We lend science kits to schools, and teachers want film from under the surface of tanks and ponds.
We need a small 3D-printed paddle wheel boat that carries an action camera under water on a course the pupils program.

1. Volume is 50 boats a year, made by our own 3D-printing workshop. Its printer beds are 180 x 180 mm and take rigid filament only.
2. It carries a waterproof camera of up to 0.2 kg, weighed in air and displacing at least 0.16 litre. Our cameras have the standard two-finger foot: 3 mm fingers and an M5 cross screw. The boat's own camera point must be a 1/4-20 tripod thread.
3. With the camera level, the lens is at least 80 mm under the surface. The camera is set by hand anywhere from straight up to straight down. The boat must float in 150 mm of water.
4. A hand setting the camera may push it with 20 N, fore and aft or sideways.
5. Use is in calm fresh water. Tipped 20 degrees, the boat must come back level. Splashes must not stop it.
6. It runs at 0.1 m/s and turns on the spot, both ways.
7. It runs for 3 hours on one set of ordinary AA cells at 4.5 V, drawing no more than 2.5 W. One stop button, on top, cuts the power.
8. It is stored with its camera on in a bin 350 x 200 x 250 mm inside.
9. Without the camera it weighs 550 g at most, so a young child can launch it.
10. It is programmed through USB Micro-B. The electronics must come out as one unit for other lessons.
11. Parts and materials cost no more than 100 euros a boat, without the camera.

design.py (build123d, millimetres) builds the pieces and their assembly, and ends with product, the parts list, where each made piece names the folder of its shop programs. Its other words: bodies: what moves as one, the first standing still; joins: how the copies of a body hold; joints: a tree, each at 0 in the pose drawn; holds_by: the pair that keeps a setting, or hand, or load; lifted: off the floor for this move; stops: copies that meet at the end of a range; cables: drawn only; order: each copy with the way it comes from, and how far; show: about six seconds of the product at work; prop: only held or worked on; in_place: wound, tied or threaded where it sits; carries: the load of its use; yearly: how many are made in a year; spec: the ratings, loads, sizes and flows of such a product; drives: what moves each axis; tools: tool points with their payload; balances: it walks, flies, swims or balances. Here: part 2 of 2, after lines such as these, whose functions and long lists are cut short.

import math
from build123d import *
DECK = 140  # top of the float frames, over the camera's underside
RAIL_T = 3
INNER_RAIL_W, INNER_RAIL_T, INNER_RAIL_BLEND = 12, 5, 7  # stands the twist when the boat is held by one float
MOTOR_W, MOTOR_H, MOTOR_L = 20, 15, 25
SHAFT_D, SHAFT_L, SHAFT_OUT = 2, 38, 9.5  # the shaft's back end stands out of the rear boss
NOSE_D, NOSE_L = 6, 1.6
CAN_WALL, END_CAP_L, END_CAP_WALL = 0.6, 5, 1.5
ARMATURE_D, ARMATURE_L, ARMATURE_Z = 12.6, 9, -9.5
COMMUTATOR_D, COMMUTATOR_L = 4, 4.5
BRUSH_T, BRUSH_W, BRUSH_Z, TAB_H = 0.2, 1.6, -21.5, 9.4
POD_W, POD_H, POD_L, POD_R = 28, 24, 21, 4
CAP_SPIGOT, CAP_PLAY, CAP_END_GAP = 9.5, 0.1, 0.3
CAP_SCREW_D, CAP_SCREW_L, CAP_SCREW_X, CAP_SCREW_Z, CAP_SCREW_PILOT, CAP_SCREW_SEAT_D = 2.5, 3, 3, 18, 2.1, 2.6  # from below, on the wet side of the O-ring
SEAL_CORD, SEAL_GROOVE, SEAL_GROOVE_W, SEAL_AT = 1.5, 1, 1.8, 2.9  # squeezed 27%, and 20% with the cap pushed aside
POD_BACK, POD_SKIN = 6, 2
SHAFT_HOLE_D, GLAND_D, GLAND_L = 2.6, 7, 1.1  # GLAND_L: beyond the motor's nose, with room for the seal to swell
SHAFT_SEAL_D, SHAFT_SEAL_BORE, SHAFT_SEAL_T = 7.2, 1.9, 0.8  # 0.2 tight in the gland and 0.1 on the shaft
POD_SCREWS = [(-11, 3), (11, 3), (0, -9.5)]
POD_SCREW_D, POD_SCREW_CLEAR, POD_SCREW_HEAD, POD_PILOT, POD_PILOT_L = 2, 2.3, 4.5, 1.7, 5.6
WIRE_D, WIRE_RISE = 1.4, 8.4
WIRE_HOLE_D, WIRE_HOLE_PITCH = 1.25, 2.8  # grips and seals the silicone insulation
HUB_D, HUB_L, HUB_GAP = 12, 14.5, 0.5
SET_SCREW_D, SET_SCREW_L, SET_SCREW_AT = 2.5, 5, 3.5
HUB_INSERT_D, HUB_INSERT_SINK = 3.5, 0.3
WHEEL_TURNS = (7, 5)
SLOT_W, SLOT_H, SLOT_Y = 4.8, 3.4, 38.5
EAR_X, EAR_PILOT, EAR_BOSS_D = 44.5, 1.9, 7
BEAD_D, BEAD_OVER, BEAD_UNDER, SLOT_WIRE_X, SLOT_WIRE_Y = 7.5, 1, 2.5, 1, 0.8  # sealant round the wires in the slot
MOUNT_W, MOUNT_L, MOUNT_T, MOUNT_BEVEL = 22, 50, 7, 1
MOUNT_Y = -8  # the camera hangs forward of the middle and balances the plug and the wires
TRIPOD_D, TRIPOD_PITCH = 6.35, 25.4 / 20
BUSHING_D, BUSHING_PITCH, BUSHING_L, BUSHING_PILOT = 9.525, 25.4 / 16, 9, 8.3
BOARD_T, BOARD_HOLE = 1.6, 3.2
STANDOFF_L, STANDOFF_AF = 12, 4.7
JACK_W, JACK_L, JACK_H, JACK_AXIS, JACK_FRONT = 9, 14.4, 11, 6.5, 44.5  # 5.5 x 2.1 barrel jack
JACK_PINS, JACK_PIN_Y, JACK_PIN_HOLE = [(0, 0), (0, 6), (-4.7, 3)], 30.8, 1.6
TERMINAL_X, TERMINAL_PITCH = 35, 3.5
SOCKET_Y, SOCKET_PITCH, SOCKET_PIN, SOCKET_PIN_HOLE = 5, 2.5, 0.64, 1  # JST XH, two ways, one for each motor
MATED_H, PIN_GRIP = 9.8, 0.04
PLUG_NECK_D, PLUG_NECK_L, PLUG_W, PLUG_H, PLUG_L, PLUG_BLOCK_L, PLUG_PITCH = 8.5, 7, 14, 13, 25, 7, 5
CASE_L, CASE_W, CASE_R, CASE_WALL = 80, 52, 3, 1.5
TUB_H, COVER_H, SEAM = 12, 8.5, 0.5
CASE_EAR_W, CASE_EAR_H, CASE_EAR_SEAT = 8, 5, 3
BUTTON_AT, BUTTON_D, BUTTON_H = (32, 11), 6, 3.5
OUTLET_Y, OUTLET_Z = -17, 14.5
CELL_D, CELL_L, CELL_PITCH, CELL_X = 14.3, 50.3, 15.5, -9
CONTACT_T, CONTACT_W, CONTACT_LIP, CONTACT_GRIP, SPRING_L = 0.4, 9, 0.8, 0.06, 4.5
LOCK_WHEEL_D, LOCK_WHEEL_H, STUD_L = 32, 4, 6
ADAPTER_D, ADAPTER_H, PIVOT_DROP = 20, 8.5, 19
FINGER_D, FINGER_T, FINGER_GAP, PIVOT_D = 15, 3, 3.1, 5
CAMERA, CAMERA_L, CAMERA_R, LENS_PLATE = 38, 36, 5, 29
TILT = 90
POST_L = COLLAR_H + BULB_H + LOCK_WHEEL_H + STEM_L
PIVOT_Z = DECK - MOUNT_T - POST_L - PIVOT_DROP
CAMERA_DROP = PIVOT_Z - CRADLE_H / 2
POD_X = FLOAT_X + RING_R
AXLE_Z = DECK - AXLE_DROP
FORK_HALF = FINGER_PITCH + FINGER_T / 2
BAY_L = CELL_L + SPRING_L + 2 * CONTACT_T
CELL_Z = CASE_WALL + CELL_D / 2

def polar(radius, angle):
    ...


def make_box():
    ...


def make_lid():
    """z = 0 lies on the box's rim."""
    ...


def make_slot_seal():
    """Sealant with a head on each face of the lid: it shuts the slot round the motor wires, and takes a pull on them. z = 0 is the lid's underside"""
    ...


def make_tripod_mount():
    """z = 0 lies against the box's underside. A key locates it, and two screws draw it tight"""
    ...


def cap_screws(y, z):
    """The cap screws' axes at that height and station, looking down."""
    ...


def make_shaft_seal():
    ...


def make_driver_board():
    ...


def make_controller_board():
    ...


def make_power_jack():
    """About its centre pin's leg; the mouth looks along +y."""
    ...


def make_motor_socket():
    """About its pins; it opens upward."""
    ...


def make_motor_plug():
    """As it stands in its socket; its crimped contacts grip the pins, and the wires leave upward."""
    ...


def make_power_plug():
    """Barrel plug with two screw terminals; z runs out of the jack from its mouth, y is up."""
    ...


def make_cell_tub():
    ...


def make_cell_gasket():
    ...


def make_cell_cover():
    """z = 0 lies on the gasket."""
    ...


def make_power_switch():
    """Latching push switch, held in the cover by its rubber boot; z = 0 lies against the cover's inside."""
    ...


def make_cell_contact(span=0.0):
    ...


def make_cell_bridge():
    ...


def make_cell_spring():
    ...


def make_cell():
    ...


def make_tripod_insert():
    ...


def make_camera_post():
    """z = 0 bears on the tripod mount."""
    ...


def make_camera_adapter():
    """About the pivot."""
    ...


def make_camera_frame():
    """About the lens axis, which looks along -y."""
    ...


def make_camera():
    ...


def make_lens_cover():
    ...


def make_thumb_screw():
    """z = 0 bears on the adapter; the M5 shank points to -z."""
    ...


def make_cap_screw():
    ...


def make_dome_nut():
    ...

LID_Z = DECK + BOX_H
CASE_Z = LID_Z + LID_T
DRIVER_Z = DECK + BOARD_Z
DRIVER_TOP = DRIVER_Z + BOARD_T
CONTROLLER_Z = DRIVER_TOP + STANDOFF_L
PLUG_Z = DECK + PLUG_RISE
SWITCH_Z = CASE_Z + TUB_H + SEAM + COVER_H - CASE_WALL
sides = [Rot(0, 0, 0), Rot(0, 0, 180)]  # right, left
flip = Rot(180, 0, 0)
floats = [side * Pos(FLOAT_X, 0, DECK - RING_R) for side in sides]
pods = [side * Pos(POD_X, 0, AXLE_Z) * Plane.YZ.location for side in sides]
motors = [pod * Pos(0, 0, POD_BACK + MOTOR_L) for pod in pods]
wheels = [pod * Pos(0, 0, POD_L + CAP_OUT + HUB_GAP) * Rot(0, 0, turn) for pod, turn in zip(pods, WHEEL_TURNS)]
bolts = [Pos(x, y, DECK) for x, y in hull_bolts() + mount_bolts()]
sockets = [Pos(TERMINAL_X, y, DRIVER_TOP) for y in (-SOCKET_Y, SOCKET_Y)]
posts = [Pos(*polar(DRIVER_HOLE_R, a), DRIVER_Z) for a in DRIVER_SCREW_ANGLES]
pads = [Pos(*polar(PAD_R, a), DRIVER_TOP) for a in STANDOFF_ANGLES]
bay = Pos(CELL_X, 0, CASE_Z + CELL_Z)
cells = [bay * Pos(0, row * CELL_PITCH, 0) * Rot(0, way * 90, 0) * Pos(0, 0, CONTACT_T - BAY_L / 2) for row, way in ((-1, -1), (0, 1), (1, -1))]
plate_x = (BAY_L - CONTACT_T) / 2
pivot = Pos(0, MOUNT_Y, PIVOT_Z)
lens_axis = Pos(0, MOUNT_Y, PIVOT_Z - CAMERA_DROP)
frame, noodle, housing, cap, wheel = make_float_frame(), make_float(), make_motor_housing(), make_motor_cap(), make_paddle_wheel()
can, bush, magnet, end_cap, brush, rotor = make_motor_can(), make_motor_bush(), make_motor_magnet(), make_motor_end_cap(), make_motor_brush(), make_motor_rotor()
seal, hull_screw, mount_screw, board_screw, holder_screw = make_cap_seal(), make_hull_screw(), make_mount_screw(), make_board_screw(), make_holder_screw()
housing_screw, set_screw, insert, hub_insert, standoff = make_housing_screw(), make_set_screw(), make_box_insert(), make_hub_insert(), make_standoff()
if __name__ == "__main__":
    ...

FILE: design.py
    shaft_seal, cap_screw, socket, motor_plug = make_shaft_seal(), make_cap_screw(), make_motor_socket(), make_motor_plug()
    cell, spring, contact, bridge = make_cell(), make_cell_spring(), make_cell_contact(), make_cell_bridge()

    assembly = Compound(children=[
        Pos(0, 0, DECK) * make_box(),  # Box-1
        Pos(0, 0, LID_Z) * make_lid(),  # Lid-1
        *[at * frame for at in floats],  # Float frame
        *[at * noodle for at in floats],  # Float
        *[at * Pos(0, 0, -INNER_RAIL_T) * flip * hull_screw for at in bolts[:4]],  # Hull screw
        *[at * Pos(0, 0, -RAIL_T) * flip * mount_screw for at in bolts[4:]],  # Mount screw
        *[at * housing for at in pods],  # Motor housing
        *[at * Pos(0, 0, POD_L - CAP_SPIGOT) * cap for at in pods],  # Motor cap
        *[at * Pos(0, 0, POD_L - CAP_SPIGOT + SEAL_AT) * seal for at in pods],  # Cap seal
        *[at * Pos(0, 0, NOSE_L + GLAND_L - SHAFT_SEAL_T) * shaft_seal for at in motors],  # Shaft seal
        *[at * hole.location * cap_screw for at in pods for hole in cap_screws(-POD_H / 2, CAP_SCREW_Z)],  # Cap screw
        *[at * Pos(x, y, -RAIL_T) * flip * housing_screw for at in pods for x, y in POD_SCREWS],  # Housing screw
        *[at * can for at in motors],  # Motor can
        *[at * Pos(0, 0, -CAN_WALL) * bush for at in motors],  # Motor bush
        *[at * Pos(0, 0, ARMATURE_Z) * side * magnet for at in motors for side in sides],  # Motor magnet
        *[at * end_cap for at in motors],  # Motor end cap
        *[at * Pos(side * (COMMUTATOR_D + BRUSH_T) / 2, 0, BRUSH_Z) * brush for at in motors for side in (-1, 1)],  # Motor brush
        *[at * rotor for at in motors],  # Motor rotor
        *[at * wheel for at in wheels],  # Paddle wheel
        *[at * Pos(HUB_D / 2 - HUB_INSERT_SINK, 0, SET_SCREW_AT) * Rot(0, 90, 0) * hub_insert for at in wheels],  # Hub insert
        *[at * Pos(SHAFT_D / 2 + SET_SCREW_L, 0, SET_SCREW_AT) * Rot(0, 90, 0) * set_screw for at in wheels],  # Set screw
        *[at * insert for at in posts],  # Box insert
        *[at * flip * insert for at in bolts],  # Box insert
        Pos(0, 0, DRIVER_Z) * make_driver_board(),  # Driver board-1
        Pos(0, JACK_PIN_Y, DRIVER_TOP) * make_power_jack(),  # Power jack-1
        *[at * socket for at in sockets],  # Motor socket
        *[at * motor_plug for at in sockets],  # Motor plug
        *[at * Pos(0, 0, BOARD_T) * board_screw for at in posts],  # Board screw
        *[at * standoff for at in pads],  # Standoff
        Pos(0, 0, CONTROLLER_Z) * make_controller_board(),  # Controller board-1
        *[at * Pos(0, 0, -BOARD_T) * flip * board_screw for at in pads],  # Standoff screw
        *[at * Pos(0, 0, STANDOFF_L + BOARD_T) * board_screw for at in pads],  # Standoff screw
        Pos(0, JACK_FRONT, PLUG_Z) * Rot(90, 180, 0) * make_power_plug(),  # Power plug-1
        Pos(0, SLOT_Y, LID_Z) * make_slot_seal(),  # Slot seal-1
        Pos(0, 0, CASE_Z) * make_cell_tub(),  # Cell tub-1
        Pos(0, 0, CASE_Z + TUB_H) * make_cell_gasket(),  # Cell gasket-1
        Pos(0, 0, CASE_Z + TUB_H + SEAM) * make_cell_cover(),  # Cell cover-1
        Pos(*BUTTON_AT, SWITCH_Z) * make_power_switch(),  # Power switch-1
        *[Pos(x, 0, CASE_Z + CASE_EAR_SEAT) * holder_screw for x in (-EAR_X, EAR_X)],  # Holder screw
        *[bay * Pos(side * plate_x, -side * CELL_PITCH, 0) * contact for side in (1, -1)],  # Cell contact
        *[bay * Pos(side * plate_x, side * CELL_PITCH / 2, 0) * bridge for side in (1, -1)],  # Cell bridge
        *[at * spring for at in cells],  # Cell spring
        *[at * Pos(0, 0, SPRING_L) * cell for at in cells],  # Cell
        Pos(0, MOUNT_Y, DECK) * make_tripod_mount(),  # Tripod mount-1
        Pos(0, MOUNT_Y, DECK - MOUNT_T) * make_tripod_insert(),  # Tripod insert-1
        Pos(0, MOUNT_Y, DECK - MOUNT_T) * make_camera_post(),  # Camera post-1
        pivot * make_camera_adapter(),  # Camera adapter-1
        pivot * Pos(FORK_HALF, 0, 0) * Plane.YZ.location * make_thumb_screw(),  # Thumb screw-1
        pivot * Pos(-FORK_HALF, 0, 0) * Plane.YZ.location * flip * make_dome_nut(),  # Dome nut-1
        lens_axis * make_camera_frame(),  # Camera frame-1
        lens_axis * make_camera(),  # Camera-1
        lens_axis * Pos(0, -CAMERA_L / 2, 0) * make_lens_cover(),  # Lens cover-1
    ])

MOTOR = "130-size brushed DC motor 6 V 0.5 A"
HOLDER = "waterproof holder for 3 AA cells 4.5 V with switch"
ACTION_CAMERA = "waterproof cube action camera in its frame"
YELLOW, BLACK = "#f5d020 plastic", "#26262a plastic"


def copies(name, first, last=None):
    return [f"{name}-{n}" for n in range(first, (last or first) + 1)]


def thread(male, d, pitch, z0, z1):
    return {"male": male, "d": d, "pitch": pitch, "from": [0, 0, z0], "to": [0, 0, z1]}


def wire(colour, *points):
    """A silicone wire on the hull through points (x, y, z), or (x, y, z, direction) where it must run a certain way."""
    through = []
    for before, point, after in zip((points[0], *points), points, (*points[1:], points[-1])):
        here = Vector(point[:3])
        ways = [step.normalized() for step in (here - Vector(before[:3]), Vector(after[:3]) - here) if step.length]
        way = Vector(point[3]) if len(point) > 3 else sum(ways, Vector())
        through.append(["hull", list(here), list(way.normalized())])
    return {"d": WIRE_D, "finish": f"{colour} rubber", "through": through}


def motor_wire(side, lead):
    """From a brush tab over the float, up the back of the box, through the lid and round the controller to its plug; that loop lets the lid be lifted 60 and swung aside. lead: -1 red, 1 black."""
    lay, inboard, down = lead * (WIRE_D + 0.1) / 2, (-side, 0, 0), (0, 0, -1)
    z, tab_x = AXLE_Z + WIRE_RISE, POD_X + POD_BACK + MOTOR_L + BRUSH_Z
    slot_x, slot_y, pin_y = side * SLOT_WIRE_X, SLOT_Y - lead * SLOT_WIRE_Y, side * (SOCKET_Y - lead * SOCKET_PITCH / 2)
    level, loop_r = LID_Z - 7.8 - side * 0.8, TERMINAL_X - lay
    hop = 1 if side > 0 and lead < 0 else 0  # the right motor's red wire crosses over its black one
    return wire(
        "red" if lead < 0 else "black",
        (side * tab_x, lead * (COMMUTATOR_D / 2 + BRUSH_T), z, inboard),
        (side * (POD_X + POD_SKIN), lead * WIRE_HOLE_PITCH / 2, z, inboard),
        (side * (POD_X - RAIL_T), lead * WIRE_HOLE_PITCH / 2, z, inboard),
        (side * (70 + 2 * lead), 16, DECK + 2 + lead),
        (side * (54 + 2 * lead), 42, DECK + 3 + 1.5 * lead),
        (side * (28 + lead), 56 + lead, DECK + 6 + lead),
        (side * (13 + lead), 55 + lead, LID_Z - 5),
        (side * 5, 46 - lay, CASE_Z + 8 + lay),
        (slot_x, slot_y, CASE_Z + BEAD_OVER, down),
        (slot_x, slot_y, LID_Z - BEAD_UNDER, down),
        (slot_x - 7, slot_y, level, (-1, 0, 0)),
        *[(*polar(loop_r, angle), level) for angle in range(135, 316, 45)],
        (TERMINAL_X - 3.5 - 2 * side - lay, pin_y - 6, LID_Z - 5.5 + hop),
        (TERMINAL_X, pin_y, DRIVER_TOP + MATED_H + 1, down),
        (TERMINAL_X, pin_y, DRIVER_TOP + MATED_H - 3, down),
    )


def supply_wire(lead, *inside):
    """Out of the holder's end and round the box to the plug. lead: 1 red, -1 black."""
    y, z = OUTLET_Y + lead * (WIRE_D + 0.1) / 2, CASE_Z + OUTLET_Z
    end_x, end_y = lead * PLUG_PITCH / 2, JACK_FRONT + PLUG_L + PLUG_BLOCK_L
    return wire(
        "red" if lead > 0 else "black",
        *inside,
        (CASE_L / 2 - 3, y, z, (1, 0, 0)),
        (CASE_L / 2 + 1, y, z, (1, 0, 0)),
        (52 - lead, y + 3, CASE_Z + 2),
        (56 - lead, 8, CASE_Z - 9),
        (42 - lead, 42, CASE_Z - 4),
        (22 - lead, end_y + 2, PLUG_Z + 8 + lead),
        (end_x + 8, end_y + 10 - 2 * lead, PLUG_Z + 2 + lead),
        (end_x, end_y + 1, PLUG_Z, (0, -1, 0)),
        (end_x, end_y - 4, PLUG_Z, (0, -1, 0)),
    )


def drive_steps(n, side):
    """One side unit: motor, housing, cap and wheel, screwed to its frame."""
    across, up = polar(1, WHEEL_TURNS[n - 1])
    out, radial = [side, 0, 0], [0, side * across, up]
    motor = [f"Motor {part}-{n}" for part in ("can", "bush", "end cap", "rotor")] + copies("Motor magnet", 2 * n - 1, 2 * n) + copies("Motor brush", 2 * n - 1, 2 * n)
    return [
        {"put": [f"Float frame-{n}"]},
        {"put": [f"Motor housing-{n}"], "from": out, "travel": 20},
        {"put": copies("Housing screw", 3 * n - 2, 3 * n), "from": [-side, 0, 0], "travel": 12},
        {"put": motor, "from": out, "travel": 30},
        {"group": f"cap {n}", "steps": [{"put": [f"Motor cap-{n}"]}, {"put": [f"Cap seal-{n}", f"Shaft seal-{n}"], "from": [-side, 0, 0], "travel": 25}]},
        {"put": [f"@cap {n}"], "from": out, "travel": 35},
        {"put": copies("Cap screw", 2 * n - 1, 2 * n), "from": DOWN, "travel": 6},
        {"group": f"wheel {n}", "steps": [{"put": [f"Paddle wheel-{n}"]}, {"put": [f"Hub insert-{n}"], "from": radial, "travel": 8}]},
        {"put": [f"@wheel {n}"], "from": out, "travel": 12},
        {"put": [f"Set screw-{n}"], "from": radial, "travel": 8},
    ]


UP, DOWN = [0, 0, 1], [0, 0, -1]
CONTACT_X, CONTACT_Z = CELL_X + BAY_L / 2, CASE_Z + CELL_Z + CONTACT_W / 2

product = {
    "name": "Paddle wheel boat",
    "yearly": 50,
    "pieces": {
        "Box": {"folder": "box", "material": "PETG", "finish": YELLOW},
        "Lid": {"folder": "lid", "material": "PETG", "finish": YELLOW},
        "Tripod mount": {"folder": "tripod_mount", "material": "PETG", "finish": BLACK},
        "Float frame": {"folder": "float_frame", "material": "PETG", "finish": "#b4e2dc plastic"},
        "Float": {"folder": "float", "material": "foam", "finish": "#b2dc50 plastic"},  # closed-cell polyethylene of 0.03 g/cm3, 10 g a float
        "Motor housing": {"folder": "motor_housing", "material": "PETG", "finish": "#58c456 plastic"},
        "Motor cap": {"folder": "motor_cap", "material": "PETG", "finish": YELLOW},
        "Shaft seal": {"folder": "shaft_seal", "material": "silicone", "finish": "grey rubber"},  # 40 Shore A, fitted with PTFE grease
        "Paddle wheel": {"folder": "paddle_wheel", "material": "PETG", "finish": "#f5601a plastic"},
        "Driver board": {"folder": "driver_board", "material": "FR4", "finish": "#1c8a46 plastic"},
        "Controller board": {"folder": "controller_board", "material": "FR4", "finish": BLACK},
        "Motor can": {"bought": MOTOR, "material": "steel DC01", "finish": "zinc steel", "grams": 6},
        "Motor bush": {"bought": MOTOR, "material": "sintered bronze", "finish": "bronze", "grams": 0.2},
        "Motor magnet": {"bought": MOTOR, "material": "ferrite", "finish": "dark grey paint", "grams": 2.2},
        "Motor end cap": {"bought": MOTOR, "material": "PA6", "finish": "white plastic", "grams": 0.9},
        "Motor brush": {"bought": MOTOR, "material": "phosphor bronze", "finish": "copper", "grams": 0.03},
        "Motor rotor": {"bought": MOTOR, "material": "steel C45", "finish": "steel", "grams": 5.9},  # a steel shaft with laminations, copper windings and commutator
        "Cap seal": {"bought": "silicone O-ring 20 x 1.5", "material": "silicone", "finish": "grey rubber", "grams": 0.15},
        "Slot seal": {"bought": "neutral-cure silicone sealant", "material": "silicone", "finish": "black rubber", "grams": 0.2},
        "Power jack": {"bought": "DC barrel jack 5.5 x 2.1, 2.5 A, PJ-102AH", "finish": BLACK, "grams": 1.5},
        "Motor socket": {"bought": "keyed header JST B2B-XH-A, 2 ways, 3 A", "finish": "white plastic", "grams": 0.3},
        "Motor plug": {"bought": "keyed plug JST XHP-2 with crimp contacts, 3 A", "finish": "white plastic", "grams": 0.3},  # the contacts pass the lid's slot before they click into it
        "Power plug": {"bought": "DC barrel plug 5.5 x 2.1 with screw terminals, 2 A", "finish": BLACK, "grams": 5},
        "Standoff": {"bought": "hexagon standoff M3 x 12, female both ends", "material": "brass C360", "finish": "brass", "grams": 1.2, "threads": [thread(False, 3, 0.5, 0, STANDOFF_L)]},
        "Cell tub": {"bought": HOLDER, "material": "ABS", "finish": BLACK, "grams": 17},
        "Cell cover": {"bought": HOLDER, "material": "ABS", "finish": BLACK, "grams": 9},
        "Cell gasket": {"bought": HOLDER, "material": "silicone", "finish": "grey rubber", "grams": 0.3},
        "Power switch": {"bought": HOLDER, "finish": "black rubber", "grams": 1},
        "Cell contact": {"bought": HOLDER, "material": "steel DC01", "finish": "nickel", "grams": 0.25},
        "Cell bridge": {"bought": HOLDER, "material": "steel DC01", "finish": "nickel", "grams": 0.7},
        "Cell spring": {"bought": HOLDER, "material": "spring steel", "finish": "nickel", "grams": 0.2},  # 9 long when free
        "Cell": {"bought": "CELL AA", "grams": 23},
        "Tripod insert": {"bought": "slotted self-cutting tripod insert 3/8-16 to 1/4-20", "material": "brass C360", "finish": "brass", "grams": 3,
                          "threads": [thread(True, BUSHING_D, -BUSHING_PITCH, 0, BUSHING_L), thread(False, TRIPOD_D, TRIPOD_PITCH, 0, BUSHING_L)]},
        "Camera post": {"bought": "camera post 1/4-20 x 60 with hand wheel", "material": "PA6-GF30", "finish": BLACK, "grams": 30,  # moulded over two steel studs
                        "threads": [thread(True, TRIPOD_D, TRIPOD_PITCH, 0, STUD_L), thread(True, TRIPOD_D, TRIPOD_PITCH, -POST_L, -POST_L - STUD_L)]},
        "Camera adapter": {"bought": "action camera tripod adapter 1/4-20", "material": "PC", "finish": BLACK, "grams": 7, "threads": [thread(False, TRIPOD_D, TRIPOD_PITCH, PIVOT_DROP, PIVOT_DROP - STUD_L - 1.5)]},
        "Thumb screw": {"bought": "action camera thumb screw M5 x 20", "material": "stainless steel 304", "finish": BLACK, "grams": 5, "threads": [thread(True, PIVOT_D, 0.8, -10, -20)]},
        "Camera frame": {"bought": ACTION_CAMERA, "material": "PC", "finish": BLACK, "grams": 18},
        "Camera": {"bought": ACTION_CAMERA, "finish": "#34383c plastic", "grams": 70, "prop": True},
        "Lens cover": {"bought": ACTION_CAMERA, "material": "glass", "finish": "#b4ccd2 plastic", "grams": 4, "prop": True},
        "Dome nut": {"bought": "DIN1587 M5", "finish": "stainless steel"},
        "Hull screw": {"bought": "pan head sems screw M3 x 10 with spring and plain washer", "material": "stainless steel 304", "finish": "stainless steel", "grams": 1, "threads": [thread(True, 3, 0.5, 0, -8.8)]},
        "Mount screw": {"bought": "pan head sems screw M3 x 8 with spring and plain washer", "material": "stainless steel 304", "finish": "stainless steel", "grams": 0.9, "threads": [thread(True, 3, 0.5, 0, -6.8)]},
        "Housing screw": {"bought": "countersunk thread-forming screw M2 x 8", "material": "stainless steel 304", "finish": "stainless steel", "grams": 0.2, "threads": [thread(True, POD_SCREW_D, -0.4, -1.25, -8)]},
        "Set screw": {"bought": "ISO4026 M2.5x5", "finish": "stainless steel"},  # fitted with thread locker
        "Cap screw": {"bought": "hexagon socket set screw M2.5 x 3, A2", "material": "stainless steel 304", "finish": "stainless steel", "grams": 0.1,
                      "threads": [thread(True, CAP_SCREW_D, -0.45, 0, -CAP_SCREW_L)]},  # it forms its own thread in the housing, and works as a shear pin
        "Hub insert": {"bought": "INSERT M2.5x4"},
        "Box insert": {"bought": "INSERT M3x4"},
        "Board screw": {"bought": "ISO7045 M3x6"},
        "Standoff screw": {"bought": "ISO7045 M3x6"},
        "Holder screw": {"bought": "TAPPING 2.2x9.5", "finish": "stainless steel"},
    },
    "bodies": {
        "hull": ["Box-1"],
        "right wheel": ["Motor rotor-1", "Paddle wheel-1", "Hub insert-1", "Set screw-1"],
        "left wheel": ["Motor rotor-2", "Paddle wheel-2", "Hub insert-2", "Set screw-2"],
        "camera": ["Camera frame-1", "Camera-1", "Lens cover-1"],
    },
    "joins": [
        ["Lid-1", "Box-1", "snap"],
        ["Cell cover-1", "Cell tub-1", "snap"],  # hinged in front and latched behind
        # The holder is sold with its barbed plates and their springs fitted
        *[[plate, "Cell tub-1", "press"] for plate in copies("Cell contact", 1, 2) + copies("Cell bridge", 1, 2)],
        *[[f"Cell spring-{n}", plate, "solder"] for n, plate in ((1, "Cell contact-1"), (2, "Cell bridge-2"), (3, "Cell bridge-1"))],
        ["Power jack-1", "Driver board-1", "solder"],
        *[[f"Motor socket-{n}", "Driver board-1", "solder"] for n in (1, 2)],
        *[[f"Motor plug-{n}", f"Motor socket-{n}", "press"] for n in (1, 2)],  # held by its spring contacts
        ["Power plug-1", "Power jack-1", "press"],  # held by the jack's spring contact
        # The inserts are knurled and melted in
        *[[insert_copy, "Box-1", "press"] for insert_copy in copies("Box insert", 1, 10)],
        *[[f"Hub insert-{n}", f"Paddle wheel-{n}", "press"] for n in (1, 2)],
        *[[f"Cap seal-{n}", f"Motor {part}-{n}", "press"] for n in (1, 2) for part in ("cap", "housing")],
        *[[f"Shaft seal-{n}", f"Motor cap-{n}", "press"] for n in (1, 2)],
    ],
    "joints": [
        {"name": "right wheel", "type": "hinge", "on": "hull", "moves": "right wheel", "at": [POD_X + POD_BACK + MOTOR_L, 0, AXLE_Z], "axis": [1, 0, 0]},
        {"name": "left wheel", "type": "hinge", "on": "hull", "moves": "left wheel", "at": [-POD_X - POD_BACK - MOTOR_L, 0, AXLE_Z], "axis": [1, 0, 0]},
        {"name": "camera tilt", "type": "hinge", "on": "hull", "moves": "camera", "at": [0, MOUNT_Y, PIVOT_Z], "axis": [1, 0, 0], "range": [-TILT, TILT], "lifted": True, "holds_by": ["Camera adapter-1", "Camera frame-1"]},
    ],
    "stops": [{"joint": "camera tilt", "at": end, "between": ["Camera frame-1", "Camera adapter-1"]} for end in (-TILT, TILT)],
    # Direct drive at 4.5 V: 1.5 mN m stalled, 6800 rpm free. In water the wheels turn at about 200 rpm, so the motors run at half duty:
    # 0.75 mN m, 0.19 A and 0.45 W each, of which the shaft seal takes 0.13 mN m; that gives 0.055 N of thrust in all and about 0.12 m/s
    "drives": [{"joint": joint, "by": [f"Motor can-{n}", f"Motor rotor-{n}"], "rated": 0.00075, "peak": 0.0015, "speed": 6800 * 6, "brake": False} for n, joint in ((1, "right wheel"), (2, "left wheel"))],
    # The payload is the camera itself, weighed in air: one of 0.2 kg displaces 0.16 litre, and leaves the shafts 11 over the water
    "tools": [{"on": "Camera frame-1", "at": [0, MOUNT_Y, PIVOT_Z - CAMERA_DROP], "payload_kg": 0.2}],
    "carries": [{"on": ["Camera frame-1"], "newtons": 2}],
    # It floats level at 590 g, with the floor 20.5 over the water and the blades 16.5 in it. It is a boat for calm water: in pitch GM is 12, and the righting arm
    # reaches 3 either way and vanishes at 33 degrees. At either end of the camera's tilt it trims about 6 degrees and keeps an arm of 1.5, and 28 degrees
    "balances": True,
    # Rails: 4.5 V, 1 A from three AA cells, through the holder's switch (the stop), the supply pair, plug, jack, a 2 A fuse and the board's switch,
    #   which also blocks a reversed supply. It feeds the TB6612 and, through two standoffs and a diode that keeps USB from charging the cells,
    #   the controller board. 3.3 V, 0.1 A from a regulator on each board feeds its logic and sensors.
    # Left motor: TB6612 bridge A (1.2 A; the motor stalls at 0.38 A), the forward socket and its keyed plug (3 A), a red and a black 26 AWG wire.
    # Right motor: bridge B and the after socket, the same plug and wires, changed over at its tabs.
    #   Red is on output 1 of each bridge (way 1 of the left plug, way 2 of the right), so that one command turns both wheels the same way.
    # Both controllers take their bootloaders through SWD pads before the boards are stacked; the program then goes in by USB.
    # The sensors sit on the controller board, which commands the driver by I2C through two more standoffs. No brakes, encoders or fans.
    "cables": [
        *[motor_wire(side, lead) for side in (1, -1) for lead in (-1, 1)],
        supply_wire(1, (BUTTON_AT[0], BUTTON_AT[1] - 6, SWITCH_Z - 4, (0, -1, 0)), (BUTTON_AT[0] - 1, OUTLET_Y + 8, SWITCH_Z - 4, (0, -1, 0))),
        supply_wire(-1, (CONTACT_X - CONTACT_T / 2, -CELL_PITCH, CONTACT_Z, UP), (CONTACT_X + 5, OUTLET_Y, CASE_Z + 17.5, (1, 0, 0))),
        wire("red", (CELL_X - BAY_L / 2 + CONTACT_T / 2, CELL_PITCH, CONTACT_Z, UP), (CELL_X - BAY_L / 2 + 5, CELL_PITCH - 1, CASE_Z + 17.5, (1, 0, 0)),
             (CONTACT_X - 5, BUTTON_AT[1], CASE_Z + 17.5, (1, 0, 0)), (BUTTON_AT[0] - 6, BUTTON_AT[1], SWITCH_Z - 4, (1, 0, 0))),
    ],
    "order": [
        {"put": ["Box-1"]},
        {"put": copies("Box insert", 1, 4), "from": UP, "travel": 30},
        {"put": copies("Box insert", 5, 10), "from": DOWN, "travel": 10},
        {"group": "tripod", "steps": [{"put": ["Tripod mount-1"]}, {"put": ["Tripod insert-1"], "from": DOWN, "travel": 12}]},
        {"put": ["@tripod"], "from": DOWN, "travel": 12},
        {"put": copies("Mount screw", 1, 2), "from": DOWN, "travel": 12},
        {"group": "right side", "steps": drive_steps(1, 1)},
        {"put": ["@right side"], "from": DOWN, "travel": 30},
        {"put": copies("Hull screw", 1, 2), "from": DOWN, "travel": 12},
        {"group": "left side", "steps": drive_steps(2, -1)},
        {"put": ["@left side"], "from": DOWN, "travel": 30},
        {"put": copies("Hull screw", 3, 4), "from": DOWN, "travel": 12},
        {"put": copies("Float", 1, 2), "from": DOWN, "travel": 70},  # each is bent to pass the rings and springs into its sockets
        {"group": "boards", "steps": [
            {"put": ["Driver board-1"]},
            {"put": ["Power jack-1", *copies("Motor socket", 1, 2)], "from": UP, "travel": 10},
            {"put": copies("Standoff", 1, 6), "from": UP, "travel": 15},
            {"put": copies("Standoff screw", 1, 6), "from": DOWN, "travel": 10},
            {"put": ["Controller board-1"], "from": UP, "travel": 10},
            {"put": copies("Standoff screw", 7, 12), "from": UP, "travel": 10}]},
        {"put": ["@boards"], "from": UP, "travel": 35},
        {"put": copies("Board screw", 1, 4), "from": UP, "travel": 30},
        {"put": copies("Motor plug", 1, 2), "from": UP, "travel": 25},
        {"group": "lid", "steps": [{"put": ["Lid-1"]}, {"put": ["Slot seal-1"], "in_place": "poured"}]},
        {"put": ["@lid"], "from": UP, "travel": 20},
        {"put": ["Cell tub-1", "Cell gasket-1", *copies("Cell contact", 1, 2), *copies("Cell bridge", 1, 2), *copies("Cell spring", 1, 3)], "from": UP, "travel": 10},
        {"put": copies("Holder screw", 1, 2), "from": UP, "travel": 20},
        {"put": copies("Cell", 1, 3), "from": UP, "travel": 20},
        {"put": ["Cell cover-1", "Power switch-1"], "from": UP, "travel": 15},
        {"put": ["Power plug-1"], "from": [0, 1, 0], "travel": 20},
        {"put": ["Camera post-1"], "from": DOWN, "travel": 75},
        {"put": ["Camera adapter-1"], "from": DOWN, "travel": 15},
        {"put": ["Dome nut-1"], "from": [-1, 0, 0], "travel": 15},
        {"put": ["Camera frame-1", "Camera-1", "Lens cover-1"], "from": DOWN, "travel": 20},
        {"put": ["Thumb screw-1"], "from": [1, 0, 0], "travel": 25},
    ],
    "show": [
        {"move": {"camera tilt": 60}, "seconds": 1},
        {"move": {"right wheel": 720, "left wheel": 720}, "seconds": 2, "steady": True},
        {"move": {"right wheel": 1260, "left wheel": 180}, "seconds": 1.5, "steady": True},
        {"move": {"right wheel": 720, "left wheel": -360}, "seconds": 1.5, "steady": True},
        {"move": {"camera tilt": -35}, "seconds": 0.7},
    ],
    "spec": {"size": [308, 150, None], "grams": 520, "volts": 4.5, "watts": 2.5, "run_hours": 3, "mates": [["Tripod insert-1", "1/4-20"]],
             "loads": [{"on": "Camera frame-1", "newtons": 20, "way": [0, 1, 0]}, {"on": "Camera frame-1", "newtons": 20, "way": [1, 0, 0]}]},  # a hand that aims the camera
}
